**Hand-over after the visit: 70 t transfer carrier**

The customer builds large transformers and presses at several works. Today cranes and rail trolleys move them between halls, and both block the floor. They want a heavy-duty omnidirectional transfer AGV: a trackless, self-powered platform that travels forwards, sideways and diagonally and turns on the spot. They will take 12 a year.

**Load and travel**
- Payload 70 t at 18 m/min. The ramps between halls rise 3 %.
- A load bears on an unbroken deck length of at least 2.5 m. Its centre lies within 100 mm of the carrier's middle.
- Some light frames are wider than the deck. They need support up to 1.85 m from the centre line, with up to 1 t on any one support.
- Work lasts 4 h between charges, with loaded and empty runs mixed.

**What it must fit**
- Loads wait on existing stands, their undersides 820 mm above the floor. The carrier drives under, takes the load and raises it at least 40 mm clear.
- Stands and aisles leave 2.1 m of width. This applies whenever the wide-load supports are not in use.
- It must turn on the spot in a bay 9 m across.
- The works' cranes lift 20 t with their tackle, so the empty carrier may weigh 17 t at most.

**Surroundings and safety**
- Mostly indoors on concrete, but it crosses open yards in rain.
- People walk in the same aisles. The carrier is to meet ISO 3691-4. For sideways moves and turns on the spot, the customer accepts an operator walking alongside.
- If a carrier fails under load, the crew must be able to lower the load and tow the carrier away without its main supply.
- The customer's own fitters do the servicing. They want to reach wheels and drives from the side, without lifting the carrier off its running gear.

---

## What 70 t asks of the floor contact

I allow 15 t for the carrier, so 85 t gross. A 3 % ramp takes 834 kN × 0.03 = 25 kN. Rolling at an assumed 2 % takes another 17 kN.

The 820 mm stands fix the heights. The deck travels at 800 mm, kneels to 775 and rises to 875.

A polyurethane tyre of 450 × 200 fits under that deck. It is rated 9 t at 18 m/min and 12 t standing. Twelve tyres carry 85 / 12 = 7.1 t each. Two such wheels make a steered module, and six modules stand in three pairs.

| Choice | Alternative | Why it loses |
|---|---|---|
| Six twin-wheel modules | Four modules | 85 / 8 = 10.6 t a tyre, over the 9 t rating |
| Lift and suspension in each module | Rigid axles under a lifting deck | On a 3 % crest the middle axle stands 2270 × 0.015 = 34 mm proud; its four tyres would take 21 t each |
| A steering motor in each module | Steering by wheel speed difference | 1.9 kN m / 0.225 m × 0.492 m = 4.2 kN m, against an estimated 4.3 to turn under load |
| Lower chord outside the wheels | Frame only above the wheels | 330 kN m × 140 mm / 18,500 cm⁴ = 250 MPa, too much for welds that every load stresses anew |

## Two modules abreast in a narrow body

A turning module sweeps 812 mm. With the steering axes 412 mm either side of the centre line, 12 mm remains between modules and 12 mm to each skirt, axles level. Two 20 mm skirts bring the body to 1700 mm.

The wheels sweep to within 6 mm of the centre line, so the spine cannot pass between them. It is notched over each axle, and the plates that close the wheel bays become the bottom chord.

The worst load stands on 2.5 m amidships. Bending at the middle is 229 kN × 2.27 m − 343 kN × 0.625 m = 305 kN m, and it peaks at 330 kN m near the edge of the middle bay. Each side plate there hangs on two fitted 60 mm pins at each end. If they carried all the bending, that would be 330 / 0.42 m / 4 = 196 kN a pin: 75 MPa in shear, and 205 MPa where the pin bears on 16 mm of plate.

## Lift, springing and steering on one axis

An upright cylinder of 160 mm bore stands between each pair of wheels. At 7.1 t a tyre it works at 139 kN / 201 cm² = 69 bar, and the relief is at 160. Its stroke is 100 mm, with 25 mm out at travel height.

The rod also carries the steering torque, so it is a 110 mm square in a bronze guide. Torque links beside a round rod would need the room fore and aft of the barrel, where the gearmotor and the encoder hang. At 5.8 kN m the guide's edges see about 27 MPa.

The yoke rocks 3.8° each way on two 70 mm pins, so one tyre may stand 32 mm higher than its twin. At 9 t a tyre each bush sees 88 kN / (70 × 35) = 36 MPa.

Each corner cylinder has its own valve station and accumulator. Each middle cylinder shares oil with the lighter corner on its side.

## Torque needed and torque available

| Axis | Needed | Available |
|---|---|---|
| Wheel, 8 driven | 42 kN × 0.225 / 8 = 1.2 kN m on the ramp | 14 N m × 160 × 0.85 = 1.9 kN m; reducer 2.0 |
| Wheel brake | 25 kN × 0.225 / 8 = 0.7 kN m | 16 N m × 160 = 2.6 kN m |
| Steering | 4.3 kN m, or 5.2 with the load 100 mm to one side, estimated | 825 N m × 112 / 15, less losses: 5.8 kN m |
| Steering gearbox nose | 5.8 / 0.28 m / cos 20° = 22 kN, 33 at peak | 40 kN |

The motor sits inside a hollow spindle. The hub runs round it on two tapered roller bearings of 160 × 220 mm, so the carrier's weight never passes through the reducer. With 12 t on the tyre, the spindle sees 118 kN × 66 mm / 252 cm³ = 31 MPa at the inner bearing. The middle wheels have the same hub on a solid spindle, without a drive.

## Arms for wide loads

Three arms a side fold against the body and reach 2.08 m from the centre line when open. They are 200 × 80 × 8 hollow section. One tonne at the tip gives 9.8 kN × 1.095 m / 201 cm³ = 53 MPa at the root. The hinge lugs are 202 mm apart, so the 36 mm pin takes 57 kN, or 57 MPa. A pinned stay holds each open arm.

## Made a dozen at a time

Twelve carriers a year pay for no moulds or dies. Plate is cut and welded, and round parts are turned.

| Pieces | Material | Process | What it asks of the shape |
|---|---|---|---|
| Spine, bulkheads, floors, skirts | S355 | Laser-cut; welded, or pinned at the wheel bays | Flat plates, room for welds |
| Seat plates, yokes, turn plates | S355 | Flame-cut, milled | Seats milled after frame welding |
| Noses, side covers, scanner hoods | S235 | Laser-cut, some folded | Straight folds |
| Rods, spindles, shear and trunnion pins | 42CrMo4 | Turned, ground; rods also milled square | Ground seats |
| Barrels; hubs | S355; C45 | Turned from heavy tube | Bore honed after the base is welded in |
| Rod guides, bushes | Bronze | Turned; guide's square way milled | A grease groove and a nipple's hole in the guide |
| End shields, magnet holders | Aluminium | Turned | Round steps; the shield is also notched and drilled |
| Lamp bezels | PA12 | Powder printed | Posts built in |

Bought: tyres, bearings, motors, reducers, slewing rings, drives, batteries, pumps, valves, scanners and controls.

## Power, cables and water

Two packs of 76.8 V and 230 Ah hold 35 kWh. The drives sit on the floor plates of the equipment bays, which cool them. Cables pass rubber-lined slots, lie in a bow over each seat for steering, and hang in a loop for the stroke. The lift hose enters on a swivel at the steering axis, through a burst valve.

The deck covers are not sealed. Each equipment bay therefore has two 30 mm drains.

A scanner at each nose covers travel along the body. The flanks have none, so sideways travel and spinning run only while the operator holds the remote's enabling switch. The same holds for travel with the deck above 850 mm.

## Assembly and service from the side

The frame is welded, milled and painted. Each module is built on the bench, offered up from below and bolted through its seat from above. Equipment, arms, skirts and deck follow.

With the deck empty and the body on stands, a skirt comes off its four pins. The wheel unbolts, then the drive leaves with its yoke side after four screws and two plugs. An inner wheel is first steered to 180° to face the opening.

## Check against the brief

The model that follows does not yet have the arm legs, the lift lock that goes with them or the equipment housings asked for below. All three hold up its release. The loose pads for the arms are not drawn.

| Target | Verdict |
|---|---|
| 70 t, 18 m/min, 3 % ramp | Torque met, 1.2 of 1.9 kN m; rolling resistance to be tested. Crests need the body at least 10 mm above travel height |
| Load centre 100 mm off | Met at steady speed in straight travel on the level: 7.1 + 70 × 100 / 824 / 6 = 8.5 of 9 t a tyre, or 8.7 with the carrier at 17 t. A hard stop goes over 9 t; see below. On the ramp about 8.8 t with the load's centre 1 m over the deck, and 0.15 t more for each further metre: the customer has yet to give the loads' heights |
| Bearing length 2.5 m | Pins met with the load 100 mm to one side: 93 MPa in shear, where they yield at about 375, and 255 in bearing, where the plate yields at 345. The frame welds' fatigue life is to be worked out, then tested |
| 820 mm stands, 40 mm lift | Met: 45 mm under, 55 mm above; travel more than 30 mm clear needs the enabling switch. The customer accepts an operator alongside only for sideways moves and spinning: may one also walk the load off its stands? |
| 2.1 m width | Met without the arm legs: 1.89 m over the reflectors |
| 9 m turning bay | Room met: 7.8 m. Steering there under load takes an estimated 5.2 of 5.8 kN m, to be tested |
| 17 t empty | Estimated 15 t without the arm legs and equipment housings: frame 7.8, deck 2.2, modules 3.4, equipment and arms 1.0, rest cables and oil; to be weighed |
| 1 t at 1.85 m | Missed while a frame is set down on one side's arms first: a factor of 1.5 × 2.7 / 3 = 1.35 against tipping, and 1.15 at the arm tips, not 1.5; see below. Arm and hinge pin hold, at 53 of 355 MPa and 57 of about 175 in shear; the hinge's welds to the body are to be calculated and tested |
| 4 h | To be tested: allows 8.8 kW mean with the packs run flat; level loaded travel takes 17 kN × 0.3 m/s = 5 kW at the tyres |
| Rain | Missed: water can drip onto equipment before it drains. The electrical equipment needs housings to IP54; their room in the bays and the cooling inside them are to be worked out, then all to be tested |
| ISO 3691-4 | To be tested. A 2.1 m aisle leaves people 0.1 m either side, not the standard's 0.5 m: marked hazard zones have to be settled with the customer |
| Lowering and towing without main supply | Hand valve, and a brake release with its own battery; to be tested |
| Service from the side | Met for wheels and hub drives: the body rests on stands, with its modules still in place; steering drives to be tested |

Three weak spots remain:
- A hard stop while crabbing adds an estimated 2.9 t a tyre, for a moment above the 9 t running rating. One in straight travel adds 2.9 × 6 × 824 / 3405 / 4 = 1.05 t, which is also too much with the load 100 mm to one side. Both stay open: the tyre maker has to allow such peaks, or the brakes must close more gently.
- An empty carrier takes only 2.3 t more on one side's arm tips than on the other's, with a factor of 1.5 against tipping. Wide frames must load both sides. One side's three arms at 1 t each would cut that factor to 1.5 × 2.3 / 3 = 1.15, so each arm needs a folding leg to stand on while a frame is set down on it, and a lock that keeps the lift from lowering the body onto the legs; the legs' weight and their room within the 2.1 m have to be worked out. The lift's pressure sensors sound the horn and bar travel once the factor falls below 1.5.
- The arms lie 10 mm below the deck, which keeps loads that span their stands off the folded arms. Wide frames therefore need packing: six loose 10 mm pads of hard rubber come with each carrier, and are taken off before the arms fold.

design.py (build123d, millimetres) builds the pieces and their assembly, and ends with product, the parts list, where each made piece names the folder of its shop programs. Its other words: bodies: what moves as one, the first standing still; joins: how the copies of a body hold; joints: a tree, each at 0 in the pose drawn; stops: copies that meet at the end of a range; couples: gears, screws, belts and cables; rolls: how it runs on the floor; cables: drawn only; order: each copy with the way it comes from, and how far; show: about six seconds of the product at work; along: threaded on before the wire is fixed; carries: the load of its use; yearly: how many are made in a year; spec: the ratings, loads, sizes and flows of such a product; drives: what moves each axis; tools: tool points with their payload; tolerances: datums, sizes and fits that matter, by piece. Part 1 of 6:

FILE: design.py
"""Heavy-duty omnidirectional transfer AGV, 70 t: a welded body on six steered, lifting twin-wheel modules, four of them driven."""
import math

from build123d import *


# ---------------------------------------------------------------- body
LENGTH, WIDTH, DECK_Z, SKIRT_Z = 7500, 1700, 800, 100
CHAMFER, NOSE_RETURN, NOSE_BEND_R = 400, 110, 20  # the rear repeats the nose
SKIN, PLATE, FLOOR_T, SEAT_T = 12, 25, 25, 40  # plate thicknesses
BAND_H, BAND_W, RIM_W, COVER_GAP = 220, 70, 50, 2
END_Y, SIDE_X = LENGTH / 2, WIDTH / 2
CORNER_Y = END_Y - CHAMFER
SIDE_Y = CORNER_Y - NOSE_RETURN
INNER_X, BAND_X, BAND_Z, BEAM_Z = SIDE_X - SKIN, SIDE_X - BAND_W, DECK_Z - BAND_H, DECK_Z - PLATE
NOSE_LINE = [(-SIDE_X, END_Y - SIDE_Y), (-SIDE_X, CHAMFER), (CHAMFER - SIDE_X, 0), (SIDE_X - CHAMFER, 0), (SIDE_X, CHAMFER), (SIDE_X, END_Y - SIDE_Y)]
NOSE_SEAM = SKIN * math.tan(math.radians(22.5))  # face and corners meet at their inner edges, which leaves a vee for the weld
CORNER_LINE = [(SIDE_X - CHAMFER + NOSE_SEAM / math.sqrt(2), NOSE_SEAM / math.sqrt(2)), *NOSE_LINE[-2:]]

# ---------------------------------------------------------------- frame
MODULE_X, MODULE_Y, BAY = 412, 2270, 450
SPINE_X, SPINE_TOP_Z = 125, BEAM_Z - PLATE - 12  # the top flange lies low, which leaves room for its welds
BAY_IN, BAY_OUT, END_WALL_Y, RIB_Y = MODULE_Y - BAY, MODULE_Y + BAY, 3300, 290
CROSS_STATIONS = (-BAY_OUT, -BAY_IN, -BAY, BAY, BAY_IN, BAY_OUT)
FLOOR_Z, SEAT_Z, SEAT_RECESS, SEAT_HOLE = SKIRT_Z + FLOOR_T, 620, 2, 240
SEAT_TOP = SEAT_Z + SEAT_T
FLOOR_FROM, FLOOR_TO = BAY - PLATE / 2, BAY_IN + PLATE / 2
DRAIN_D, DRAIN_IN = 30, 45  # rain leaves each equipment bay beside the spine and beside the skirt
LEDGE_W, LEDGE_SCREWS = 50, (200, 1700, 2150, 3100)
LEDGE_X = BAND_X - LEDGE_W / 2
DUCT_Z, DUCT, DUCT_X = 717, (126, 56), (240, 480)  # cable slots through ribs and bulkheads
DUCT_LANES = [((k % 5 - 2) * 20, 11 if k > 4 else -11) for k in range(10)]
TRIM_WALL, TRIM_LIP, LOOP_CABLES = 3, 8, (13, 13, 8, 8, 12, 6, 4, 4, 4, 4)  # rubber edge trim; the cables of a module, lane by lane
SPINE_DUCT, SPINE_DUCT_Z = (80, 40), 698
CROSSING_Z, CROSSING_D, CROSSING_Y = 600, 140, (800, 1300, 1550, 3010)  # cable ways through the spine, either side of the middle
POWER_WAY, CONTROL_WAY, HOSE_WAY, END_WAY = CROSSING_Y
SEAM_Y = MODULE_Y - RIB_Y

# ---------------------------------------------------------------- what the sides and the deck show
LIFT_SLOT, END_SLOT_Y, MID_SLOT_Y, MID_SLOT_X = (90, 30), 3400, 1880, 500
EYE_THREAD, EYE_PITCH = 16, (900, 900)  # plugged holes for eye bolts round each cover's centre of mass
DOOR, DOOR_Y, DOOR_Z, DOOR_LAP, SHEET = (420, 395), 3020, 373, 25, 3
DOOR_SCREWS = [(x * 198, z * 170) for x in (-1, 1) for z in (-1, 1)]
HANDLE_AT, HANDLE_SPAN, HANDLE_H, HANDLE_D, HANDLE_R = (160, 15), 70, 26, 8, 14
GRILLE, GRILLE_Z, GRILLE_IN, GRILLE_PLAY, MESH_PITCH, MESH_BAR, MESH_T, MESH_LAP, SCREEN_T = (600, 250), 338, 12, 0.4, 42, 8, 5, 15, 1
SKIRT_T, SKIRT_GAP, HATCH_TOP, HATCH_R = 20, 1.5, 425, 40  # the skirt beside each module comes off
POST_W, POST_L, POST_T, POST_PINS = 160, 330, 50, [(0, 65), (0, 175)]
SHEAR_PIN_D, SHEAR_PIN_L, SHEAR_PIN_HEAD, PULLER_THREAD, JACK_THREAD = 60, 50, (70, 4), 16, 8  # flush and painted
SKIRT_X, POST_Y = SIDE_X - SKIRT_T, FLOOR_FROM - POST_W / 2
PANEL, PANEL_Y, PANEL_Z, PANEL_SEAM_Y = (870, 406), -1295, 372, -770
PANEL_SCREWS = [(x * 400, z * 191) for x in (-1, 0, 1) for z in (-1, 1)]
STOP_AT, MODE_AT, KEY_AT, START_AT, PENDANT_AT = (-235, 5), (-230, 126), (200, 126), (210, 8), (335, -126)
PANEL_HOLE = 22.3  # IEC 60947-5-1
VENT, VENT_Z, VENT_Y = (140, 70), 482, (-620, -100, 550, 1470)
STIFFENER_Y, HOIST_Y, HOIST_Z, HOIST_BOSS, HOIST_THREAD = 1740, 1600, 715, (80, 40), 30
RATING_PLATE, RATING_AT = (130, 66), (-2630, 180)
LOAD_PLATE, LOAD_PLATE_AT, CORNER_SIGN, CORNER_SIGN_AT = (90, 110), (-970, 720), (52, 76), (484, 195)

# ---------------------------------------------------------------- nose fittings: (along the face, height)
NOSE_PLATE, NOSE_PLATE_Z, BEACON_Z = (200, 180, 4), 578, 375
HOOD_W, HOOD_OUT, HOOD_EAR, HOOD_T, HOOD_R, HOOD_LEG = 180, 136, 28, 4, 5, 30
HOOD_Z, HOOD_LIP, HOOD_TOP, GUARD_R, GUARD_HOLE, GUARD_T = 106, 182, 254, 66, 84, 6
HOOD_LINE = [(-HOOD_W / 2 - HOOD_EAR, -HOOD_T), (-HOOD_W / 2, -HOOD_T), (-HOOD_W / 2, -HOOD_OUT), (HOOD_W / 2, -HOOD_OUT), (HOOD_W / 2, -HOOD_T), (HOOD_W / 2 + HOOD_EAR, -HOOD_T)]
HOOD_SCREWS = [(x * 107, z) for x in (-1, 1) for z in (130, 230)]
SCANNER_SIZE, SCANNER_Z, SCANNER_OUT, SCANNER_SCREWS, SCANNER_PLUG_D = (112, 116, 70), 176, 66, [(-40, 211), (40, 211)], 24
FLAP, FLAP_AT, FLAP_HINGE_Z, FLAP_AXIS, FLAP_EDGE, HINGE_X = (165, 276), 118, 288, 9, 8, 62
FLAP_OPEN, FLAP_STOP = 135, (8, 18)  # the hinges' stops hold the open flap 60 over the floor when the carrier kneels
LATCH_Z, LATCH_GRIP = 598, SHEET + 0.8
SOCKET_Z, SOCKET_D, SOCKET_PITCH, SOCKET_L = 430, 70, 80, 70
SOCKET_POLE, SOCKET_PILOT, FLAP_SWITCH_Z, EARTH_Z = (15, 6), (10, -18), 520, 340  # behind the flap
LAMP, LAMP_AT, LAMP_WINDOW, LAMP_T = (140, 90), (272, 645), (114, 72), 6
LAMP_SCREWS = [(x * 64, z * 39) for x in (-1, 1) for z in (-1, 1)]
LED_PITCH, LED_COUNT, LENS_D = (19, 24), (6, 3), 12
STATUS_BOARD, STATUS_POSTS, POST_H, BOARD_T = (110, 68), [(-38, 12), (38, 12), (-38, -12), (38, -12)], 8, 1.6

# ---------------------------------------------------------------- outriggers, good for 1 t at the tip; their pins' heads stay under the deck
ARM_W, ARM_H, ARM_WALL, ARM_TOP, ARM_ROOT, ARM_REACH, ARM_MITRE = 80, 200, 8, 790, 85, 1180, 40
ARM_OUT, ARM_STATIONS = 48, ((-3284, 1), (70, 1), (3284, -1))  # hinge beyond the side; its y and the way the folded arm points
ARM_OPEN, WEB_X = 90, BAND_X + SKIN - SIDE_X - ARM_OUT  # the floor of the band, from the hinge
LUG_T, KNUCKLE_R, KNUCKLE_FLAT, KNUCKLE_STEP, THRUST_T = 40, 38, 20, 44, 2
KNUCKLE_Z, KNUCKLE_H = ARM_TOP - ARM_H, ARM_H - LUG_T - 2
LUG_LOW_Z = KNUCKLE_Z - THRUST_T - LUG_T
HINGE_PIN_D, SET_SCREW_Z, GUSSET_H = 36, 660, 80
DROP_PIN_D, LOCK_AT, LOCK_LUG_Z, LOCK_LUG_T = 12, 1158, 707, 20
LOCK_PIN_L, PIN_HEAD, STAY_PIN_D, STAY_PIN_L, STAY_KNOB, PIN_EYE_Z, PIN_EYE_OUT = 95, (24, 8), 20, 130, (34, 36), 750, 24
# A stay lies in the band behind each folded arm. Swung out against the opened arm and pinned, it acts 196 from the hinge:
# 5 kN sideways at the tip put 30 kN on its pins, 48 MPa in double shear
STAY_L, STAY_OPEN, STAY_W, STAY_T, STAY_Z, STAY_EYE, STAY_HOLE = 400, 135, 52, 15, 682, 30, 20.25
CLEVIS_T, CLEVIS_GAP, CLEVIS_W = 12, 16, 56
STAY_PIVOT = (WEB_X + STAY_EYE, ARM_W / 2 + STAY_EYE - STAY_L * math.cos(math.radians(STAY_OPEN)))
STAY_REACH = STAY_PIVOT[0] + STAY_L * math.sin(math.radians(STAY_OPEN))
ARM_SWITCH_Y, ARM_SWITCH_Z, ARM_SWITCH_GAP = 28, BAND_Z + BAND_H / 2, 4  # it sees the folded knuckle
REFLECTOR_AT, ARM_TAG, ARM_TAG_AT = (1070, 730), (50, 30), (1035, 670)

# ---------------------------------------------------------------- wheel module, heights over the floor
WHEEL_D, TYRE_W, TYRE_END, TYRE_SEAT, TYRE_BAND, RIM_FLANGE = 450, 200, 211, 290, 310, (232, 10)
AXLE_Z = WHEEL_D / 2
STROKE, STROKE_OUT, STEER_RANGE, STEER_SERVICE, ROCK_RANGE = 100, 25, 140, 180, 3.8
MODULE, RING_TEETH, PINION_TEETH, BACKLASH = 5, 112, 15, 0.3  # the pinions pass the side channel by 8
PINION_Y = MODULE * (RING_TEETH + PINION_TEETH) / 2
SLEW_OD, SLEW_BALLS, SLEW_ID, SLEW_H, SLEW_RING_H = 543, 450, 357, 70, 60  # slewing bearing 011.25.450
SLEW_OUTER_PCD, SLEW_INNER_PCD, SLEW_SCREWS = 507, 393, 20
SLEW_Z = SEAT_Z + SEAT_RECESS - SLEW_H
TURN_D, TURN_T, TURN_SPIGOT, LOBE_W, LOBE_END, LOBE_R = 430, 38, 2, 176, 400, 40
TURN_Z = SLEW_Z - TURN_T
GEARBOX_FRAME, GEARBOX_PILOT, GEARBOX_PCD, GEARBOX_FLANGE, GEARBOX_RATIO = 142, 130, 165, 15, 160
GEARBOX_THREAD, OUTPUT_D, OUTPUT_IN = (12, 24), 60, 75
PINION_Z, PINION_W, PINION_RECESS = 558, 54, (52, 12)
SPLINE_D, SPLINE_MODULE, SPLINE_TEETH = 40, 2, 18  # DIN 5480 40 x 2 x 18
ENCODER_PILOT, ENCODER_PCD, ENCODER_SHAFT, ENCODER_Z, BRACKET_T, BRACKET_W = 36, 48, 10, 548, 4, 150  # 58 mm clamping flange
BRACKET_LINE = [(172, 0), (235, 0), (235, ENCODER_Z - TURN_Z + BRACKET_T), (355, ENCODER_Z - TURN_Z + BRACKET_T)]
BRACKET_SCREWS = [(-60, -187), (60, -187)]
READER_Z, READER_HUB, READER_W = 559, (28, 10), 12
STOP_ANGLES, SEAT_STOP_RADII, TURRET_STOP_RADII, TURRET_STOP_SPAN, TURRET_STOP_H = (-146, 182), (156, 176), (134, 176), 16, 50
SWITCH_R, SWITCH_ANGLE, SWITCH_GAP = 143, 151, 3  # the limit switches trip at 143 degrees
CABLE_HOLE_Y, CABLE_HOLE_D, STROKE_SENSOR_AT = 128, 50, (59, 106)
GROMMET_WAYS = [(-9, -6), (9, -6), (0, 11)]
DOWEL = (16, 60)  # two at each end of the cylinder carry the steering torque, and two locate each side of the yoke
TURN_CLAMPS, JACK_HOLES = (250, 100), (160, 120)  # M8, for clamping and lifting
GREASE_WAY, GREASE_PORT = 7, 5

# lift cylinder and yoke, from the trunnion axis
BORE, BARREL_D, COLLAR_D, BARREL_LOW, COLLAR_LOW, BARREL_TOP = 160, 190, 270, -145, -55, 135
BARREL_FLATS, BASE_D, BASE_H, BASE_IN, HONE_RELIEF = (192, 256), 166, 40, 30, (161.5, 7)
GUIDE_T, GUIDE_IN, GUIDE_PLAY, GUIDE_CORNER = 35, 60, 0.16, 11.5  # the rod's chrome takes 0.04 of the play
GUIDE_FLATS, GUIDE_PCD, GUIDE_ANGLES, GUIDE_THREAD, CLAMP_T, CLAMP_GAP = (190, 256), 230, (50, 72), (16, 38), 12, 2
GREASE_GROOVE, GUIDE_NIPPLE = (3, 6), (17, 17)  # depth and width; across and up the flange's edge
GUIDE_DOWELS = [(0, -108), (0, 108)]
AIR_WAY_AT, AIR_WAY = (GUIDE_NIPPLE[0], 68), 8
PISTON_H, PISTON_D, PISTON_RECESS, PISTON_PCD = 90, 159.5, (120, 16), 60
BAND_SEATS, BAND_SEAT, SEAL_SEAT_Z, SEAL_SEAT = (8, 64), (157, 15), 34, (140, 16)
PISTON_Z = AXLE_Z + BARREL_LOW + BASE_IN + STROKE_OUT
ROD_AF, ROD_D, ROD_FLANGE, ROD_PCD, ROD_PILOT, ROD_SPIGOT, OIL_WAY = 110, 146, (200, 25), 165, (80, 36), (100, 20), 16
ROD_L, ROD_NECK = TURN_Z - PISTON_Z - PISTON_H, 10
ROD_CORNER, CORNER_CUTTER = 12, 28
CORNER_AT = ROD_AF / 2 - ROD_CORNER + 0.05  # the flats are ground after the corners are rounded
CORD, CORD_SEAT, ROD_RING, ROD_RING_SEAT = 3, (4, 2.3), 95, (95.2, 4, -12)
WIPER, WIPER_SEAT, WIPER_GRIP = (170, 5), (176, 4.2), 0.75
TRUNNION_D, TRUNNION_L, TRUNNION_FLANGE, TRUNNION_PCD, NIPPLE_THREAD = 70, 77, (120, 12), 96, (8, 10)
BUSH_D, BUSH_L, BUSH_FLANGE = 80, 35, (100, 3.5)
YOKE_IN, YOKE_SIDE, YOKE_END = (210, 264), (360, 260, 30), (210, 200, 40)
YOKE_SCREW_PITCH, YOKE_SINK, YOKE_THREAD, YOKE_DOWEL_Z = 144, (33, 14), 38, 34  # the key passes the hub once the wheel is off
YOKE_POCKET, YOKE_WAY = (160, 25), 14
YOKE_X = YOKE_IN[0] / 2 + YOKE_SIDE[2]

# hub drive, along the axle from the yoke's face
SPINDLE_D, SPINDLE_FLANGE, SPINDLE_PCD, SPINDLE_PILOT, SEAL_LAND = 160, (256, 28), 220, 5, 190
TAPER_OD, TAPER_W, CUP_W, TAPER_AT = 220, 38, 30, (45, 139)  # tapered roller bearings 32932, back to back
NUT_W, NUT_RELIEF, SPINDLE_END, CARRIER_PILOT, CARRIER_PCD = 25, (155.5, 5, 136), 172, 140, 104
LOCK_WASHER_T, LOCK_SLOT = 2.5, (20, 73.5)  # MBL 32; the width and the floor of the slot for its tab
SHIM_BORE, SHIM_D, SHIM_T = 78, 130, 0.2  # under the carrier; with eight M12 it holds 13 kN m
SHIELD_D, SHIELD_AT, SHIELD_STEP, SHIELD_END, SHIELD_PCD, LEAD_NOTCH = 149, 25, 37, 43, 138, (20, 58)
STATOR_D, STATOR_BORE, ROTOR_BORE, STACK, STACK_AT, END_TURNS = 125, 85, 40, 60, 63, 15
FRONT_WALL, FRONT_BEARING, REAR_BEARING, SHAFT_SEAL = 145, (25, 52, 15), (20, 47, 14), (25, 42, 7)  # 6205, 6204
SPRING_ROOM, WAVE_SPRING = 2.4, (43, 51, 0.5)
BRAKE_D, BRAKE_L, BRAKE_PCD, BRAKE_BORE, BRAKE_KEY, BRAKE_KEY_AT = 95, 32, 84, 17, (5, 5, 16), 14
SUN_BORE, SUN_KEY, SUN_KEY_AT, SHAFT_ENDS = 22, (6, 6, 25), 188, (-5.5, 204)
MAGNET, HOLDER_HEAD, HOLDER_STEM = (6, 3), (12, 6), (8, 8)
BOARD_D, BOARD_POSTS, STANDOFF = 70, [(0, 28), (0, -28)], 8
HUB_AT, HUB_END, HUB_PCD, REDUCER_D, REDUCER_FLANGE, HUB_RATIO = 29, 205, 266, 240, (288, 12), 160
CAP_RIM, CAP_CROWN, CAP_ROOM, OIL_PCD = 6, (226, 37), (210, 29), 190

# ---------------------------------------------------------------- equipment: size and place
WHEEL_DRIVE, STEER_DRIVE = (240, 170, 90), (180, 120, 70)
WHEEL_DRIVES_AT, STEER_DRIVE_AT, MIDDLE_DRIVE_AT = [(278, 2900), (578, 2900)], (430, 3160), (600, -560)
BATTERY, BATTERY_AT = (370, 1060, 470), (510, 1260)  # it lifts out between the cable run and the ledge
ISOLATOR, ISOLATOR_X, ISOLATOR_FLANGE = (140, 170, 130), 742, 8  # its neck fills the right side's third vent, and its handle stands outside
ISOLATOR_HANDLE, ISOLATOR_SHAFT, HASP_T, PADLOCK_AT, PADLOCK_D = (100, 12, 32), 10, 5, 20, 9
POWER_UNIT, POWER_UNIT_AT = (380, 820, 340), (430, -1060)
VALVE_BANK, VALVE_BANK_AT, PORT_PITCH, COIL_PITCH = (540, 240, 100), (465, -1645), 58, 33  # behind the right panel
ACCUMULATOR_D, ACCUMULATOR_H, ACCUMULATOR_NECK, ACCUMULATOR_PITCH = 155, 160, 20, 165
JUNCTION, JUNCTION_AT, JUNCTION_WAYS = (300, 200, 120), (320, -730), 8
CONTACTOR, CONTACTOR_AT, FUSE, FUSE_AT = (110, 90, 110), (630, -790), (160, 50, 60), (610, -965)  # behind the left panel
CONTROL_FUSE, CONTROL_FUSE_AT = (90, 40, 50), (645, -905)
HORN, HORN_AT = (120, 120, 110), (260, -560)
PENDANT, PENDANT_STOWED = (200, 70, 50), (680, 3140)  # behind the front left cover
CABINET_X, CABINET_Y, CABINET_W, CABINET_LINE = 480, -1400, 780, [(-120, 0), (0, 0), (0, 440), (-40, 440)]
CABINET_SCREWS = [(-70, y) for y in (-340, 0, 340)]
CONTROLS = {"Vehicle controller": ((220, 150, 55), (-230, 320)), "Safety controller": ((200, 110, 95), (45, 320)), "Safety relay": ((70, 100, 95), (250, 320)),
            "DC converter": ((210, 100, 55), (-230, 120)), "Radio receiver": ((130, 100, 50), (30, 120)), "Brake release unit": ((180, 120, 110), (255, 120))}
EAR, PLUG_H = 12, 14  # from a unit's case to its fixing holes; height of its studs and plugs

PITCH = {3: 0.5, 4: 0.7, 5: 0.8, 6: 1, 8: 1.25, 10: 1.5, 12: 1.75, 16: 2, 20: 2.5, 30: 3.5}
CLEAR = {3: 3.4, 4: 4.5, 5: 5.5, 6: 6.6, 8: 9, 10: 11, 12: 13.5, 16: 17.5, 20: 22}
UP = (Align.CENTER, Align.CENTER, Align.MIN)


# ================================================================ sketches and features
def polar(r, angle):
    return r * math.cos(math.radians(angle)), r * math.sin(math.radians(angle))


def circle_of(pcd, count, start=None):
    return [polar(pcd / 2, (180 / count if start is None else start) + k * 360 / count) for k in range(count)]


def corners(w, h, about=(0, 0)):
    return [(about[0] + x * w / 2, about[1] + y * h / 2) for x in (-1, 1) for y in (-1, 1)]


def shifted(spots, by):
    return [(x + by[0], y + by[1]) for x, y in spots]


def ears(size, about=(0, 0), count=2):
    """Fixing holes of a boxed unit."""
    spots = [(-size[0] / 2 - EAR, 0), (size[0] / 2 + EAR, 0)] if count == 2 else corners(size[0] + 2 * EAR, size[1] - 6 * EAR)
    return shifted(spots, about)


def trace(profile):
    """(radius, z) round a closed half section, given as (diameter, z) or (diameter, z, chamfer)."""
    points, out = [(p[0] / 2, p[1]) for p in profile], []
    for k, (p, here) in enumerate(zip(profile, points)):
        if len(p) == 2:
            out.append(here)
            continue
        for other in (points[k - 1], points[(k + 1) % len(points)]):
            part = p[2] / math.dist(here, other)
            out.append(tuple(a + (b - a) * part for a, b in zip(here, other)))
    return out


def section(profile):
    return Face(Wire.make_polygon([(r, 0, z) for r, z in trace(profile)]))


def sleeve(bore, d, z0, z1, chamfer=0):
    edge = (chamfer,) if chamfer else ()
    inner = edge if bore else ()
    return [(bore, z0, *inner), (d, z0, *edge), (d, z1, *edge), (bore, z1, *inner)]


def level(z):
    return Plane.XY.offset(z)


def under(z):
    """The face at z that looks down; it keeps x and turns y round."""
    return Plane((0, 0, z), x_dir=(1, 0, 0), z_dir=(0, 0, -1))


def holes(face, spots, d, depth):
    add([face * Pos(x, y, -depth) * Solid.make_cylinder(d / 2, depth) for x, y in spots], mode=Mode.SUBTRACT)


def tapped(face, spots, d, depth, pitch=None):
    """Blind threads, drilled three pitches deeper."""
    pitch = pitch or PITCH[d]
    core, drilled = d - pitch, depth + 3 * pitch
    tool = Solid.revolve(section([(0, 0), (d, 0), (d, -depth), (core, -depth), (core, -drilled), (0, -drilled - 0.18 * core)]), 360, Axis.Z)
    add([face * Pos(x, y) * tool for x, y in spots], mode=Mode.SUBTRACT)


def cut_circles(spots, d):
    with Locations(*spots):
        Circle(d / 2, mode=Mode.SUBTRACT)


def cut_slots(spots, size):
    with Locations(*spots):
        SlotOverall(*size, mode=Mode.SUBTRACT)


def cut_window(at, size, r):
    with Locations(at):
        RectangleRounded(*size, r, mode=Mode.SUBTRACT)


def span(x0, x1, y0, y1, mode=Mode.ADD):
    with Locations((x0, y0)):
        Rectangle(x1 - x0, y1 - y0, align=Align.MIN, mode=mode)


def block(x0, x1, y0, y1, z0, z1, mode=Mode.ADD):
    with Locations((x0, y0, z0)):
        Box(x1 - x0, y1 - y0, z1 - z0, align=Align.MIN, mode=mode)


def round_bar(d, z0, z1, at=(0, 0), mode=Mode.ADD):
    with Locations((*at, z0)):
        Cylinder(d / 2, z1 - z0, align=UP, mode=mode)


def key_depth(key):
    """Depth of a DIN 6885 keyseat in the shaft."""
    return {5: 3, 6: 3.5}[key[0]]


def key_face(shaft_d, z):
    return Plane((shaft_d / 2, 0, z), x_dir=(0, 0, 1), z_dir=(1, 0, 0))


def keyseat(shaft_d, key, z):
    with BuildSketch(key_face(shaft_d, z)) as seat:
        SlotOverall(key[2], key[0])
    extrude(seat.sketch, -key_depth(key), mode=Mode.SUBTRACT)


def keyway_reach(bore, key):
    return bore / 2 + key[1] - key_depth(key) + 0.3


def keyway(bore, key, z0, z1):
    block(0, keyway_reach(bore, key), -key[0] / 2, key[0] / 2, z0, z1, Mode.SUBTRACT)


def spline(shaft=False):
    """Corners of the DIN 5480 spline in the hub or on the shaft; its flanks are straight."""
    pitch_r, less, points = SPLINE_D / 2 - SPLINE_MODULE / 2, 0.1 * SPLINE_MODULE * shaft, []
    for k in range(SPLINE_TEETH):
        for way, out in ((-1, -1), (-1, 1), (1, 1), (1, -1)):
            rise = out * SPLINE_MODULE / 2 - less
            half = math.pi * pitch_r / (2 * SPLINE_TEETH) - rise * math.tan(math.radians(30)) - 0.06 * shaft
            points.append(tuple(Vector(pitch_r + rise, way * half).rotate(Axis.Z, k * 360 / SPLINE_TEETH))[:2])
    return points


def folded(line, t, r):
    """Section of a sheet whose right-hand face follows the line, with inside radius r."""
    ways = [(Vector(b) - Vector(a)).normalized() for a, b in zip(line, line[1:])]
    lefts = [Vector(-w.Y, w.X) for w in ways]
    faces = []
    for offset in (0, t):
        here, edges = Vector(line[0]) + lefts[0] * offset, []
        for corner, w0, w1, l0, l1 in zip(line[1:], ways, ways[1:], lefts, lefts[1:]):
            turn = math.atan2(w0.cross(w1).Z, w0.dot(w1))
            radius = r + t if turn > 0 else r
            back = radius * math.tan(abs(turn) / 2)
            start, end = Vector(corner) - w0 * back + l0 * offset, Vector(corner) + w1 * back + l1 * offset
            edges += [Edge.make_line(here, start), Edge.make_tangent_arc(start, w0, end)]
            here = end
        faces.append(edges + [Edge.make_line(here, Vector(line[-1]) + lefts[-1] * offset)])
    ends = [Edge.make_line(Vector(line[k]), Vector(line[k]) + lefts[k] * t) for k in (0, -1)]
    return Face(Wire(faces[0] + faces[1] + ends))


def gear(teeth, start=0):
    """Hobbed involute teeth of 20 degrees, with a tooth at the angle start."""
    pitch_r, pressure, hob_r, step = MODULE * teeth / 2, math.radians(20), MODULE / 4, 360 / teeth
    base_r, tip_r = pitch_r * math.cos(pressure), pitch_r + MODULE
    involute = lambda a: math.tan(a) - a
    half = lambda r: math.degrees((math.pi * MODULE / 2 - BACKLASH) / (2 * pitch_r) + involute(pressure) - involute(math.acos(base_r / r)))
    flank = []  # (radius, angle from the tooth's middle): the root fillet, then the involute
    for normal in map(math.radians, (90, 60, 40, 26)):
        aside = MODULE / math.tan(normal)
        rolled = aside - (math.pi * MODULE / 4 + BACKLASH / 2 - MODULE * math.tan(pressure) - hob_r / math.cos(pressure))
        x, y = aside + hob_r * math.cos(normal), pitch_r - MODULE - hob_r * math.sin(normal)
        flank.append((math.hypot(x, y), step / 2 - math.degrees(math.atan2(x, y) - rolled / pitch_r)))
    flank += [(r, half(r)) for r in (pitch_r + MODULE * f for f in (-0.4, 0, 0.5, 1))]
    (root_r, foot_angle), edges = flank[0], []
    for mid in (start + k * step for k in range(teeth)):
        edges += [Edge.make_spline([Vector(polar(r, mid + way * angle)) for r, angle in flank]) for way in (-1, 1)]
        edges.append(Edge.make_three_point_arc(*(polar(tip_r, mid + way * half(tip_r)) for way in (-1, 0, 1))))
        edges.append(Edge.make_three_point_arc(*(polar(root_r, mid + a) for a in (foot_angle, step / 2, step - foot_angle))))
    return Face(Wire(edges))


# ================================================================ frame
def make_spine_web():
    """Half the body long; the halves are butt welded over the middle seat."""
    with BuildPart() as web:
        with BuildSketch():
            span(0, END_Y - SKIN, SKIRT_Z, BEAM_Z)
            span(BAY_IN + PLATE / 2, BAY_OUT - PLATE / 2, SKIRT_Z, SEAT_TOP, Mode.SUBTRACT)
            span(0, FLOOR_FROM, SKIRT_Z, SEAT_TOP, Mode.SUBTRACT)
            cut_circles([(y, CROSSING_Z) for y in CROSSING_Y], CROSSING_D)
        extrude(amount=PLATE)
    return web.part


def make_spine_top():
    with BuildPart() as flange:
        with BuildSketch():
            span(PLATE - SPINE_X, SPINE_X - PLATE, 0, END_Y - SKIN)
            cut_circles([(0, y) for y in (END_SLOT_Y, MID_SLOT_Y, POWER_WAY)], 110)  # hand holes
        extrude(amount=PLATE)
    return flange.part


def make_spine_bottom():
    with BuildPart() as flange:
        with BuildSketch():
            span(PLATE - SPINE_X, SPINE_X - PLATE, FLOOR_FROM, FLOOR_TO)
            cut_circles([(0, y) for y in (POWER_WAY, HOSE_WAY)], DRAIN_D)  # drains
        extrude(amount=PLATE)
    return flange.part


def make_diaphragm():
    with BuildPart() as diaphragm:
        with BuildSketch():
            span(PLATE - SPINE_X, SPINE_X - PLATE, SKIRT_Z + PLATE, SPINE_TOP_Z)
            cut_slots([(0, SPINE_DUCT_Z)], SPINE_DUCT)
        extrude(amount=PLATE)
    return diaphragm.part


def make_bulkhead():
    with BuildPart() as bulkhead:
        with BuildSketch():
            span(SPINE_X, INNER_X, FLOOR_Z, BEAM_Z)
            span(BAND_X, INNER_X, BAND_Z, BEAM_Z, Mode.SUBTRACT)
            span(BAND_X - LEDGE_W, BAND_X, BEAM_Z - PLATE, BEAM_Z, Mode.SUBTRACT)
            cut_slots([(x, DUCT_Z) for x in DUCT_X], DUCT)
        extrude(amount=PLATE)
    return bulkhead.part


def make_end_wall():
    with BuildPart() as wall:
        with BuildSketch():
            span(SPINE_X, INNER_X, FLOOR_Z, BEAM_Z)
            cut_slots([(x, DUCT_Z) for x in DUCT_X], DUCT)
        extrude(amount=PLATE)
    return wall.part


def make_seat_rib():
    with BuildPart() as rib:
        with BuildSketch():
            span(SPINE_X, BAND_X, SEAT_TOP, BEAM_Z)
            span(BAND_X - LEDGE_W, BAND_X, BEAM_Z - PLATE, BEAM_Z, Mode.SUBTRACT)
            cut_slots([(x, DUCT_Z) for x in DUCT_X], DUCT)
        extrude(amount=PLATE)
    return rib.part


SEATS = [(-MODULE_X, 0), (MODULE_X, 0)]
SEAT_SCREWS = circle_of(SLEW_OUTER_PCD, SLEW_SCREWS)
SEAT_SWITCHES = [polar(SWITCH_R, way * SWITCH_ANGLE) for way in (-1, 1)]
SEAT_PILOT, SEAT_CLAMPS = SLEW_OD + 0.6, corners(1400, 760) + corners(400, 760)  # holes for the clamping screws
SEAT_DRAINS = [(0, way * 380) for way in (-1, 1)]  # rain leaves the spine at either end of each seat


def seat_blank():
    with BuildSketch() as blank:
        Rectangle(2 * BAND_X, 2 * BAY - PLATE)
        cut_circles(SEATS, SEAT_HOLE)
    return blank.sketch


def make_seat_plate():
    with BuildPart() as seat:
        extrude(seat_blank(), SEAT_T)
        holes(under(0), SEATS, SEAT_PILOT, SEAT_RECESS)
        holes(level(SEAT_T), SEAT_CLAMPS, CLEAR[6], SEAT_T)
        holes(level(SEAT_T), SEAT_DRAINS, DRAIN_D, SEAT_T)
        for centre in SEATS:
            holes(level(SEAT_T), shifted(SEAT_SCREWS, centre), CLEAR[16], SEAT_T)
            holes(level(SEAT_T), shifted(SEAT_SWITCHES, centre), 18, SEAT_T)
    return seat.part


def stop_blank(radii, *angles):
    with BuildSketch() as sector:
        Circle(radii[1])
        Circle(radii[0], mode=Mode.SUBTRACT)
        Polygon((0, 0), *[polar(2 * radii[1], angle) for angle in angles], align=None, mode=Mode.INTERSECT)
    return sector.sketch


SEAT_STOP = (SEAT_STOP_RADII, STOP_ANGLES[1] + TURRET_STOP_SPAN / 2, STOP_ANGLES[0] - TURRET_STOP_SPAN / 2)
TURRET_STOP = (TURRET_STOP_RADII, -TURRET_STOP_SPAN / 2, TURRET_STOP_SPAN / 2)


def make_seat_stop():
    with BuildPart() as stop:
        extrude(stop_blank(*SEAT_STOP), SEAT_T)
    return stop.part


BATTERY_TAPS, MIDDLE_DRIVE_SCREWS = {12: ears(BATTERY, BATTERY_AT, 4)}, ears(STEER_DRIVE, MIDDLE_DRIVE_AT)
ELECTRIC_TAPS = {8: shifted(CABINET_SCREWS, (CABINET_X, CABINET_Y)) + ears(JUNCTION, JUNCTION_AT) + ears(CONTACTOR, CONTACTOR_AT) + ears(FUSE, FUSE_AT)
                 + ears(CONTROL_FUSE, CONTROL_FUSE_AT) + MIDDLE_DRIVE_SCREWS}
HYDRAULIC_TAPS = {12: ears(POWER_UNIT, POWER_UNIT_AT, 4) + ears(VALVE_BANK, VALVE_BANK_AT, 4), 8: ears(HORN, HORN_AT) + MIDDLE_DRIVE_SCREWS}
DRIVE_TAPS = {8: [spot for at in WHEEL_DRIVES_AT for spot in ears(WHEEL_DRIVE, at)] + ears(STEER_DRIVE, STEER_DRIVE_AT)}


def floor_plate(y0, y1, taps):
    with BuildPart() as floor:
        with BuildSketch():
            span(SPINE_X, INNER_X, y0, y1)
            cut_circles([(x, (y0 + y1) / 2) for x in (SPINE_X + DRAIN_IN, INNER_X - DRAIN_IN)], DRAIN_D)  # drains
        extrude(amount=FLOOR_T)
        for d, spots in taps.items():
            holes(level(FLOOR_T), spots, d, FLOOR_T)
    return floor.part


def make_electric_floor():
    return floor_plate(-FLOOR_TO, -FLOOR_FROM, ELECTRIC_TAPS)


def make_hydraulic_floor():
    return floor_plate(-FLOOR_TO, -FLOOR_FROM, HYDRAULIC_TAPS)


def make_battery_floor():
    return floor_plate(FLOOR_FROM, FLOOR_TO, BATTERY_TAPS)


ISOLATOR_AT, ISOLATOR_SCREWS = (VENT_Y[2], VENT_Z), corners(ISOLATOR[0] - 2 * EAR, ISOLATOR[1] + 2 * EAR)


def make_isolator_plate():
    with BuildPart() as plate:
        with BuildSketch():
            span(BAY + PLATE / 2, ISOLATOR_AT[0] + ISOLATOR[0] / 2 + 2 * EAR, FLOOR_Z, VENT_Z + ISOLATOR[1] / 2 + 2 * EAR)
            cut_slots([ISOLATOR_AT], VENT)
            cut_circles(shifted(ISOLATOR_SCREWS, ISOLATOR_AT), 8)
        extrude(amount=SKIN)
    return plate.part


def make_drive_floor():
    return floor_plate(BAY_OUT - PLATE / 2, END_WALL_Y + PLATE / 2, DRIVE_TAPS)


def make_ledge():
    with BuildPart() as ledge:
        block(-LEDGE_W / 2, LEDGE_W / 2, 0, SIDE_Y, 0, PLATE)
        holes(level(PLATE), [(0, y) for y in LEDGE_SCREWS], 12, PLATE)
    return ledge.part


def make_side_channel():
    """The recessed top band; its upper flange is the rim of the deck."""
    with BuildPart() as channel:
        with BuildSketch():
            span(-BAND_H / 2, BAND_H / 2, 0, BAND_W)
            span(SKIN - BAND_H / 2, BAND_H / 2 - SKIN, SKIN, BAND_W, Mode.SUBTRACT)
        extrude(amount=SIDE_Y)
    return channel.part


CHANNEL_BACK, CHANNEL_HOLE = Plane.XZ, ([(0, ARM_STATIONS[1][0] + ARM_SWITCH_Y)], 22)


def make_rear_channel():
    """The same, with a hole for the plug of the middle arm's switch."""
    plain = make_side_channel()
    with BuildPart() as channel:
        add(plain)
        holes(CHANNEL_BACK, *CHANNEL_HOLE, SKIN)
    return channel.part


def make_band_stiffener():
    with BuildPart() as stiffener:
        with BuildSketch():
            span(BAND_X + SKIN, SIDE_X, BAND_Z + SKIN, DECK_Z - SKIN)
        extrude(amount=SKIN)
    return stiffener.part


DOOR_TAPS, PANEL_TAPS = shifted(DOOR_SCREWS, (DOOR_Y, DOOR_Z)), shifted(PANEL_SCREWS, (PANEL_Y, PANEL_Z))


def make_end_skirt():
    with BuildPart() as skirt:
        with BuildSketch():
            span(BAY_OUT - PLATE / 2, SIDE_Y, SKIRT_Z, BAND_Z)
            cut_window((DOOR_Y, DOOR_Z), [size - 2 * DOOR_LAP for size in DOOR], 30)
        extrude(amount=SKIN)
        holes(level(SKIN), DOOR_TAPS, 6, SKIN)
    return skirt.part


HATCH_PINS = [(way * POST_Y, SKIRT_Z + z) for way in (-1, 1) for _, z in POST_PINS]
SKIRT_PINS = [(way * POST_Y, SKIRT_Z + POST_L - z) for way in (-1, 1) for _, z in POST_PINS]  # these posts stand on their heads
PIN_SEAT, POST_BORE = (SHEAR_PIN_HEAD[0] + 0.6, SHEAR_PIN_HEAD[1]), SHEAR_PIN_L - SKIRT_T + 2
PIN_FIT, POST_CLAMPS = SHEAR_PIN_D - 0.03, corners(90, 280, (0, POST_L / 2))  # holes for the clamping screws
SHEAR_PIN_PROFILE = [(0, -SHEAR_PIN_L), (PIN_FIT, -SHEAR_PIN_L, 2), (PIN_FIT, -SHEAR_PIN_HEAD[1]), (SHEAR_PIN_HEAD[0], -SHEAR_PIN_HEAD[1]), (SHEAR_PIN_HEAD[0], 0, 0.5), (0, 0)]
COUNTERSINK, HEAD_SUNK = 27.2, 0.16  # for ISO 10642 M12


def countersunk(spots, t, top):
    add([Pos(x, y, top) * Solid.revolve(section([(0, 0), (COUNTERSINK, 0), (CLEAR[12], (CLEAR[12] - COUNTERSINK) / 2), (CLEAR[12], -t), (0, -t)]), 360, Axis.Z) for x, y in spots], mode=Mode.SUBTRACT)


def jack_holes(pins):
    """Plugged, between the pins at each end; long screws in them push the plate off its posts, and serve as handles."""
    return [(way * POST_Y, (pins[0][1] + pins[1][1]) / 2) for way in (-1, 1)]


def pinned_plate(top, pins):
    block(SKIRT_GAP - FLOOR_FROM, FLOOR_FROM - SKIRT_GAP, SKIRT_Z, top, 0, SKIRT_T)
    holes(level(SKIRT_T), pins, SHEAR_PIN_D, SKIRT_T)
    holes(level(SKIRT_T), pins, *PIN_SEAT)
    holes(level(SKIRT_T), jack_holes(pins), JACK_THREAD, SKIRT_T)


def make_wheel_skirt():
    """The frame's bottom chord across a corner bay. It comes off with its grille, to grease the module or to draw out a wheel or its drive."""
    with BuildPart() as skirt:
        pinned_plate(BAND_Z - SKIRT_GAP, SKIRT_PINS)
        with BuildSketch():
            with Locations((0, GRILLE_Z)):
                SlotOverall(*GRILLE)
        extrude(amount=SKIRT_T, mode=Mode.SUBTRACT)
    return skirt.part


def make_wheel_hatch():
    """The same across a middle bay, below the vent and the arm's bracket. With the body raised, a wheel passes its opening."""
    with BuildPart() as hatch:
        pinned_plate(HATCH_TOP, HATCH_PINS)
        fillet(hatch.edges().filter_by(Axis.Z).group_by(Axis.Y)[-1], HATCH_R)
    return hatch.part


def make_skirt_post():
    """Bevel welded to its bulkhead from both sides."""
    with BuildPart() as post:
        block(-POST_W / 2, POST_W / 2, 0, POST_L, 0, POST_T)
        holes(level(POST_T), POST_PINS, SHEAR_PIN_D, POST_BORE)
        holes(level(POST_T), POST_PINS, 12, POST_T)
        holes(level(POST_T), POST_CLAMPS, CLEAR[6], POST_T)
    return post.part


def make_shear_pin():
    """Fitted in skirt and post, it carries the chord's force; its screw only keeps it in. A puller takes the thread in its middle."""
    with BuildPart() as pin:
        revolve(section(SHEAR_PIN_PROFILE), Axis.Z)
        countersunk([(0, 0)], SHEAR_PIN_L, 0)
        holes(level(0), [(0, 0)], PULLER_THREAD, SHEAR_PIN_L)
    return pin.part


def make_panel_skirt():
    with BuildPart() as skirt:
        with BuildSketch():
            span(-FLOOR_TO, PANEL_SEAM_Y, SKIRT_Z, BAND_Z)
            cut_window((PANEL_Y, PANEL_Z), [size - 2 * DOOR_LAP for size in PANEL], 30)
        extrude(amount=SKIN)
        holes(level(SKIN), PANEL_TAPS, 6, SKIN)
    return skirt.part


def make_middle_skirt():
    with BuildPart() as skirt:
        with BuildSketch():
            span(PANEL_SEAM_Y, FLOOR_TO, SKIRT_Z, BAND_Z)
            cut_window((0, 0), (2 * FLOOR_FROM, 2 * (HATCH_TOP + SKIRT_GAP)), HATCH_R + SKIRT_GAP)
            cut_slots([(y, VENT_Z) for y in VENT_Y], VENT)
        extrude(amount=SKIN)
    return skirt.part


def make_grille():
    """Set into the skirt's opening."""
    with BuildSketch() as field:
        SlotOverall(*[size - 2 * MESH_BAR for size in GRILLE])
        with GridLocations(MESH_PITCH, MESH_PITCH, 14, 6):
            Rectangle(MESH_PITCH - MESH_BAR, MESH_PITCH - MESH_BAR, mode=Mode.INTERSECT)
    with BuildPart() as grille:
        with BuildSketch():
            SlotOverall(*[size - GRILLE_PLAY for size in GRILLE])
            add([mesh for mesh in field.faces() if mesh.area > 200], mode=Mode.SUBTRACT)
        extrude(amount=MESH_T)
    return grille.part


NOSE_FACE = Plane((0, 0, 0), x_dir=(1, 0, 0), z_dir=(0, -1, 0))
CHAMFER_FACE = Plane((SIDE_X - CHAMFER, 0, 0), x_dir=(1, 1, 0), z_dir=(1, -1, 0))
SOCKET_SCREWS = corners(SOCKET_PITCH, SOCKET_PITCH, (FLAP_AT, SOCKET_Z))
SCANNER_PLUG, HEAD_ROOM = (0, SCANNER_SCREWS[0][1]), 14
CORNER_TAPS = SOCKET_SCREWS + [(FLAP_AT, LATCH_Z), (FLAP_AT, EARTH_Z)]
CORNER_SWITCH_Y = END_Y + ARM_STATIONS[0][0] + ARM_SWITCH_Y


def corner_line(way):
    return [(way * x, y) for x, y in CORNER_LINE][::way]


def switch_face(way):
    return Plane((way * SIDE_X, CORNER_SWITCH_Y, ARM_SWITCH_Z), x_dir=(0, way, 0), z_dir=(way, 0, 0))


def corner_plate(way):
    extrude(Pos(0, 0, SKIRT_Z) * folded(corner_line(way), SKIN, NOSE_BEND_R), DECK_Z - SKIN - SKIRT_Z, dir=(0, 0, 1))
    holes(switch_face(way), [(0, 0)], 18, SKIN)


def make_nose():
    with BuildPart() as nose:
        half = SIDE_X - CHAMFER - NOSE_SEAM
        block(-half, half, SKIRT_Z, DECK_Z - SKIN, 0, SKIN)
        holes(level(SKIN), HOOD_SCREWS, 6, SKIN)
        holes(level(SKIN), SCANNER_SCREWS, HEAD_ROOM, SKIN)
        holes(level(SKIN), [SCANNER_PLUG], SCANNER_PLUG_D, SKIN)
        holes(level(SKIN), [(0, BEACON_Z)], 20, SKIN)
    return nose.part


def make_socket_corner():
    with BuildPart() as corner:
        corner_plate(1)
        with BuildSketch(CHAMFER_FACE):
            with Locations(LAMP_AT):
                RectangleRounded(*LAMP_WINDOW, 4)
            with Locations((FLAP_AT, SOCKET_Z)):
                Circle(SOCKET_D / 2)
        extrude(amount=-SKIN, mode=Mode.SUBTRACT)
        holes(CHAMFER_FACE, CORNER_TAPS, 6, SKIN)
        holes(CHAMFER_FACE, shifted(LAMP_SCREWS, LAMP_AT), 4, SKIN)
        holes(CHAMFER_FACE, [(FLAP_AT, FLAP_SWITCH_Z)], 18, SKIN)
    return corner.part


def make_plain_corner():
    with BuildPart() as corner:
        corner_plate(-1)
    return corner.part


def deck_opening(inset, y1):
    """The room inside the rim, from the nose back to y1."""
    x, y = BAND_X - inset, RIM_W + inset
    diagonal = SIDE_X - CHAMFER - (RIM_W + inset) * math.sqrt(2)
    return [(-x, y1), (-x, x - diagonal), (-diagonal - y, y), (diagonal + y, y), (x, x - diagonal), (x, y1)]


def make_nose_rim():
    with BuildPart() as rim:
        with BuildSketch() as outline:
            Polygon(*NOSE_LINE, align=None)
            fillet(outline.vertices().filter_by(lambda v: abs(v.Y - CHAMFER) < 1), NOSE_BEND_R + SKIN)
            Polygon(*deck_opening(0, END_Y - SIDE_Y), align=None, mode=Mode.SUBTRACT)
        extrude(amount=SKIN)
    return rim.part


def make_nose_plate():
    with BuildPart() as plate:
        with BuildSketch():
            RectangleRounded(*NOSE_PLATE[:2], 8)
        extrude(amount=NOSE_PLATE[2])
    return plate.part


HOIST_BOSS_PROFILE = [(0, 0), (HOIST_BOSS[0], 0, 1), (*HOIST_BOSS, 1), (0, HOIST_BOSS[1])]


def make_hoist_boss():
    with BuildPart() as boss:
        revolve(section(HOIST_BOSS_PROFILE), Axis.Z)
        holes(level(HOIST_BOSS[1]), [(0, 0)], HOIST_THREAD, HOIST_BOSS[1])
    return boss.part


def make_hoist_rib():
    """Backs the channel's web behind the boss."""
    with BuildPart() as rib:
        with BuildSketch():
            span(BAND_X - LEDGE_W, BAND_X, BAND_Z, BEAM_Z - PLATE)
        extrude(amount=PLATE)
    return rib.part


# ================================================================ covers
END_COVER_SCREWS = [(way * LEDGE_X, END_Y - y) for way in (-1, 1) for y in LEDGE_SCREWS if y > SEAM_Y]
MID_COVER_SCREWS = [(way * LEDGE_X, y) for way in (-1, 1) for y in LEDGE_SCREWS if y < SEAM_Y]
END_COVER_LINE = deck_opening(COVER_GAP, END_Y - SEAM_Y - COVER_GAP / 2)
END_COVER_EYES = corners(*EYE_PITCH, (0, round(Face(Wire.make_polygon(END_COVER_LINE)).center(CenterOf.MASS).Y)))
MID_COVER_EYES = corners(*EYE_PITCH, (0, SEAM_Y / 2))


def make_end_cover():
    with BuildPart() as cover:
        with BuildSketch():
            Polygon(*END_COVER_LINE, align=None)
            cut_slots([(0, END_Y - END_SLOT_Y)], LIFT_SLOT)
        extrude(amount=PLATE)
        countersunk(END_COVER_SCREWS, PLATE, PLATE)
        holes(level(PLATE), END_COVER_EYES, EYE_THREAD, PLATE)
    return cover.part

def make_middle_cover():
    with BuildPart() as cover:
        with BuildSketch():
            span(COVER_GAP - BAND_X, BAND_X - COVER_GAP, COVER_GAP / 2, SEAM_Y - COVER_GAP / 2)
            cut_slots([(x * MID_SLOT_X, MID_SLOT_Y) for x in (-1, 0, 1)], LIFT_SLOT)
        extrude(amount=PLATE)
        countersunk(MID_COVER_SCREWS, PLATE, PLATE)
        holes(level(PLATE), MID_COVER_EYES, EYE_THREAD, PLATE)
    return cover.part


def make_side_cover():
    with BuildPart() as cover:
        with BuildSketch():
            RectangleRounded(*DOOR, 5)
            cut_circles(DOOR_SCREWS, 7)
        extrude(amount=SHEET)
    return cover.part


def make_cover_handle():
    with BuildPart() as handle:
        with BuildLine(Plane.XZ):
            FilletPolyline((-HANDLE_SPAN / 2, 0), (-HANDLE_SPAN / 2, HANDLE_H), (HANDLE_SPAN / 2, HANDLE_H), (HANDLE_SPAN / 2, 0), radius=HANDLE_R)
        with BuildSketch():
            with Locations((-HANDLE_SPAN / 2, 0)):
                Circle(HANDLE_D / 2)
        sweep()
    return handle.part


CONTROL_HOLES = [STOP_AT, MODE_AT, KEY_AT, START_AT, PENDANT_AT]


def make_control_panel():
    with BuildPart() as panel:
        with BuildSketch():
            RectangleRounded(*PANEL, 5)
            cut_circles(PANEL_SCREWS, 7)
            cut_circles(CONTROL_HOLES, PANEL_HOLE)
        extrude(amount=SHEET)
    return panel.part


def sign_plate(size):
    with BuildPart() as plate:
        with BuildSketch():
            RectangleRounded(*size, 4)
        extrude(amount=1)
    return plate.part


def make_rating_plate():
    return sign_plate(RATING_PLATE)


def make_load_plate():
    return sign_plate(LOAD_PLATE)


def make_corner_sign():
    return sign_plate(CORNER_SIGN)


def make_arm_tag():
    return sign_plate(ARM_TAG)


def make_charging_flap():
    with BuildPart() as flap:
        with BuildSketch() as outline:
            span(-FLAP[0] / 2, FLAP[0] / 2, FLAP_EDGE, FLAP_EDGE + FLAP[1])
            fillet(outline.vertices().group_by(Axis.Y)[-1], 55)
        extrude(amount=SHEET)
    return flap.part


def make_scanner_plate():
    """Carries the scanner, and comes off with the hood."""
    with BuildPart() as plate:
        with BuildSketch():
            span(HOOD_LINE[0][0], HOOD_LINE[-1][0], HOOD_Z, HOOD_TOP + HOOD_T)
            cut_circles(HOOD_SCREWS + SCANNER_SCREWS, 7)
            cut_circles([SCANNER_PLUG], SCANNER_PLUG_D)
        extrude(amount=HOOD_T)
    return plate.part


def make_scanner_hood():
    with BuildPart() as hood:
        extrude(Pos(0, 0, HOOD_Z) * folded(HOOD_LINE, HOOD_T, HOOD_R), HOOD_TOP - HOOD_Z, dir=(0, 0, 1))
        block(-HOOD_W, HOOD_W, -HOOD_OUT, -HOOD_LEG, HOOD_Z, HOOD_LIP, Mode.SUBTRACT)
        holes(NOSE_FACE.offset(HOOD_T), HOOD_SCREWS, 7, HOOD_T)
    return hood.part


def make_hood_roof():
    with BuildPart() as roof:
        with BuildSketch() as outline:
            span(-HOOD_W / 2, HOOD_W / 2, -HOOD_OUT, 0)
            fillet(outline.vertices().group_by(Axis.Y)[0], HOOD_R + HOOD_T)
        extrude(amount=HOOD_T)
    return roof.part


def make_scanner_guard():
    with BuildPart() as guard:
        with BuildSketch():
            span(-HOOD_W / 2, HOOD_W / 2, -HOOD_LEG, 0)
            span(-GUARD_R, GUARD_R, -SCANNER_OUT, 0)
            with Locations((0, -SCANNER_OUT)):
                Circle(GUARD_R)
            cut_circles([(0, -SCANNER_OUT)], GUARD_HOLE)
        extrude(amount=GUARD_T)
    return guard.part


LED_COLUMNS = [(k - (LED_COUNT[0] - 1) / 2) * LED_PITCH[0] for k in range(LED_COUNT[0])]
LED_ROWS = [(k - (LED_COUNT[1] - 1) / 2) * LED_PITCH[1] for k in range(LED_COUNT[1])]


def make_lamp_bezel():
    with BuildPart() as bezel:
        with BuildSketch():
            RectangleRounded(*LAMP, 5)
            cut_circles([(x, y) for x in LED_COLUMNS for y in LED_ROWS], LENS_D + 0.8)
            cut_circles(LAMP_SCREWS, CLEAR[4])
        extrude(amount=LAMP_T)
        for spot in STATUS_POSTS:
            round_bar(7, -POST_H, 0, spot)
        holes(under(-POST_H), STATUS_POSTS, 2.3, POST_H + 2)
    return bezel.part


def make_status_board():
    with BuildPart() as board:
        with BuildSketch():
            RectangleRounded(*STATUS_BOARD, 4)
            cut_circles(STATUS_POSTS, 3.2)
        extrude(amount=BOARD_T)
    return board.part


CABINET_SECTION = Plane((0, CABINET_W / 2, 0), x_dir=(1, 0, 0), z_dir=(0, -1, 0))
CABINET_FACE = Plane((0, 0, 0), x_dir=(0, 1, 0), z_dir=(1, 0, 0))
CABINET_TAPS = [spot for size, at in CONTROLS.values() for spot in ears(size, at)]


def make_cabinet_panel():
    with BuildPart() as panel:
        extrude(CABINET_SECTION * folded(CABINET_LINE, BRACKET_T, HOOD_R), CABINET_W, dir=(0, -1, 0))
        holes(level(BRACKET_T), CABINET_SCREWS, CLEAR[8], BRACKET_T)
        holes(CABINET_FACE, CABINET_TAPS, 4, BRACKET_T)
    return panel.part


# ================================================================ outriggers: the hinge is the z axis, the folded arm points along +y
def make_outrigger_arm():
    """Hollow section 200 x 80 x 8, open at its raked tip."""
    rake = ARM_H * math.tan(math.radians(ARM_MITRE))
    with BuildPart() as arm:
        with BuildSketch(Plane.XZ.offset(-ARM_ROOT)):
            RectangleRounded(ARM_W, ARM_H, ARM_WALL + 2)
            RectangleRounded(ARM_W - 2 * ARM_WALL, ARM_H - 2 * ARM_WALL, 2, mode=Mode.SUBTRACT)
        extrude(amount=ARM_ROOT - ARM_REACH)
        with BuildSketch(Plane.YZ):
            Polygon((ARM_REACH - rake, -ARM_H / 2), (ARM_REACH, -ARM_H / 2), (ARM_REACH, ARM_H / 2), align=None)
        extrude(amount=ARM_W, both=True, mode=Mode.SUBTRACT)
        holes(level(ARM_H / 2), [(0, LOCK_AT)], DROP_PIN_D + 0.5, ARM_WALL)
    return arm.part
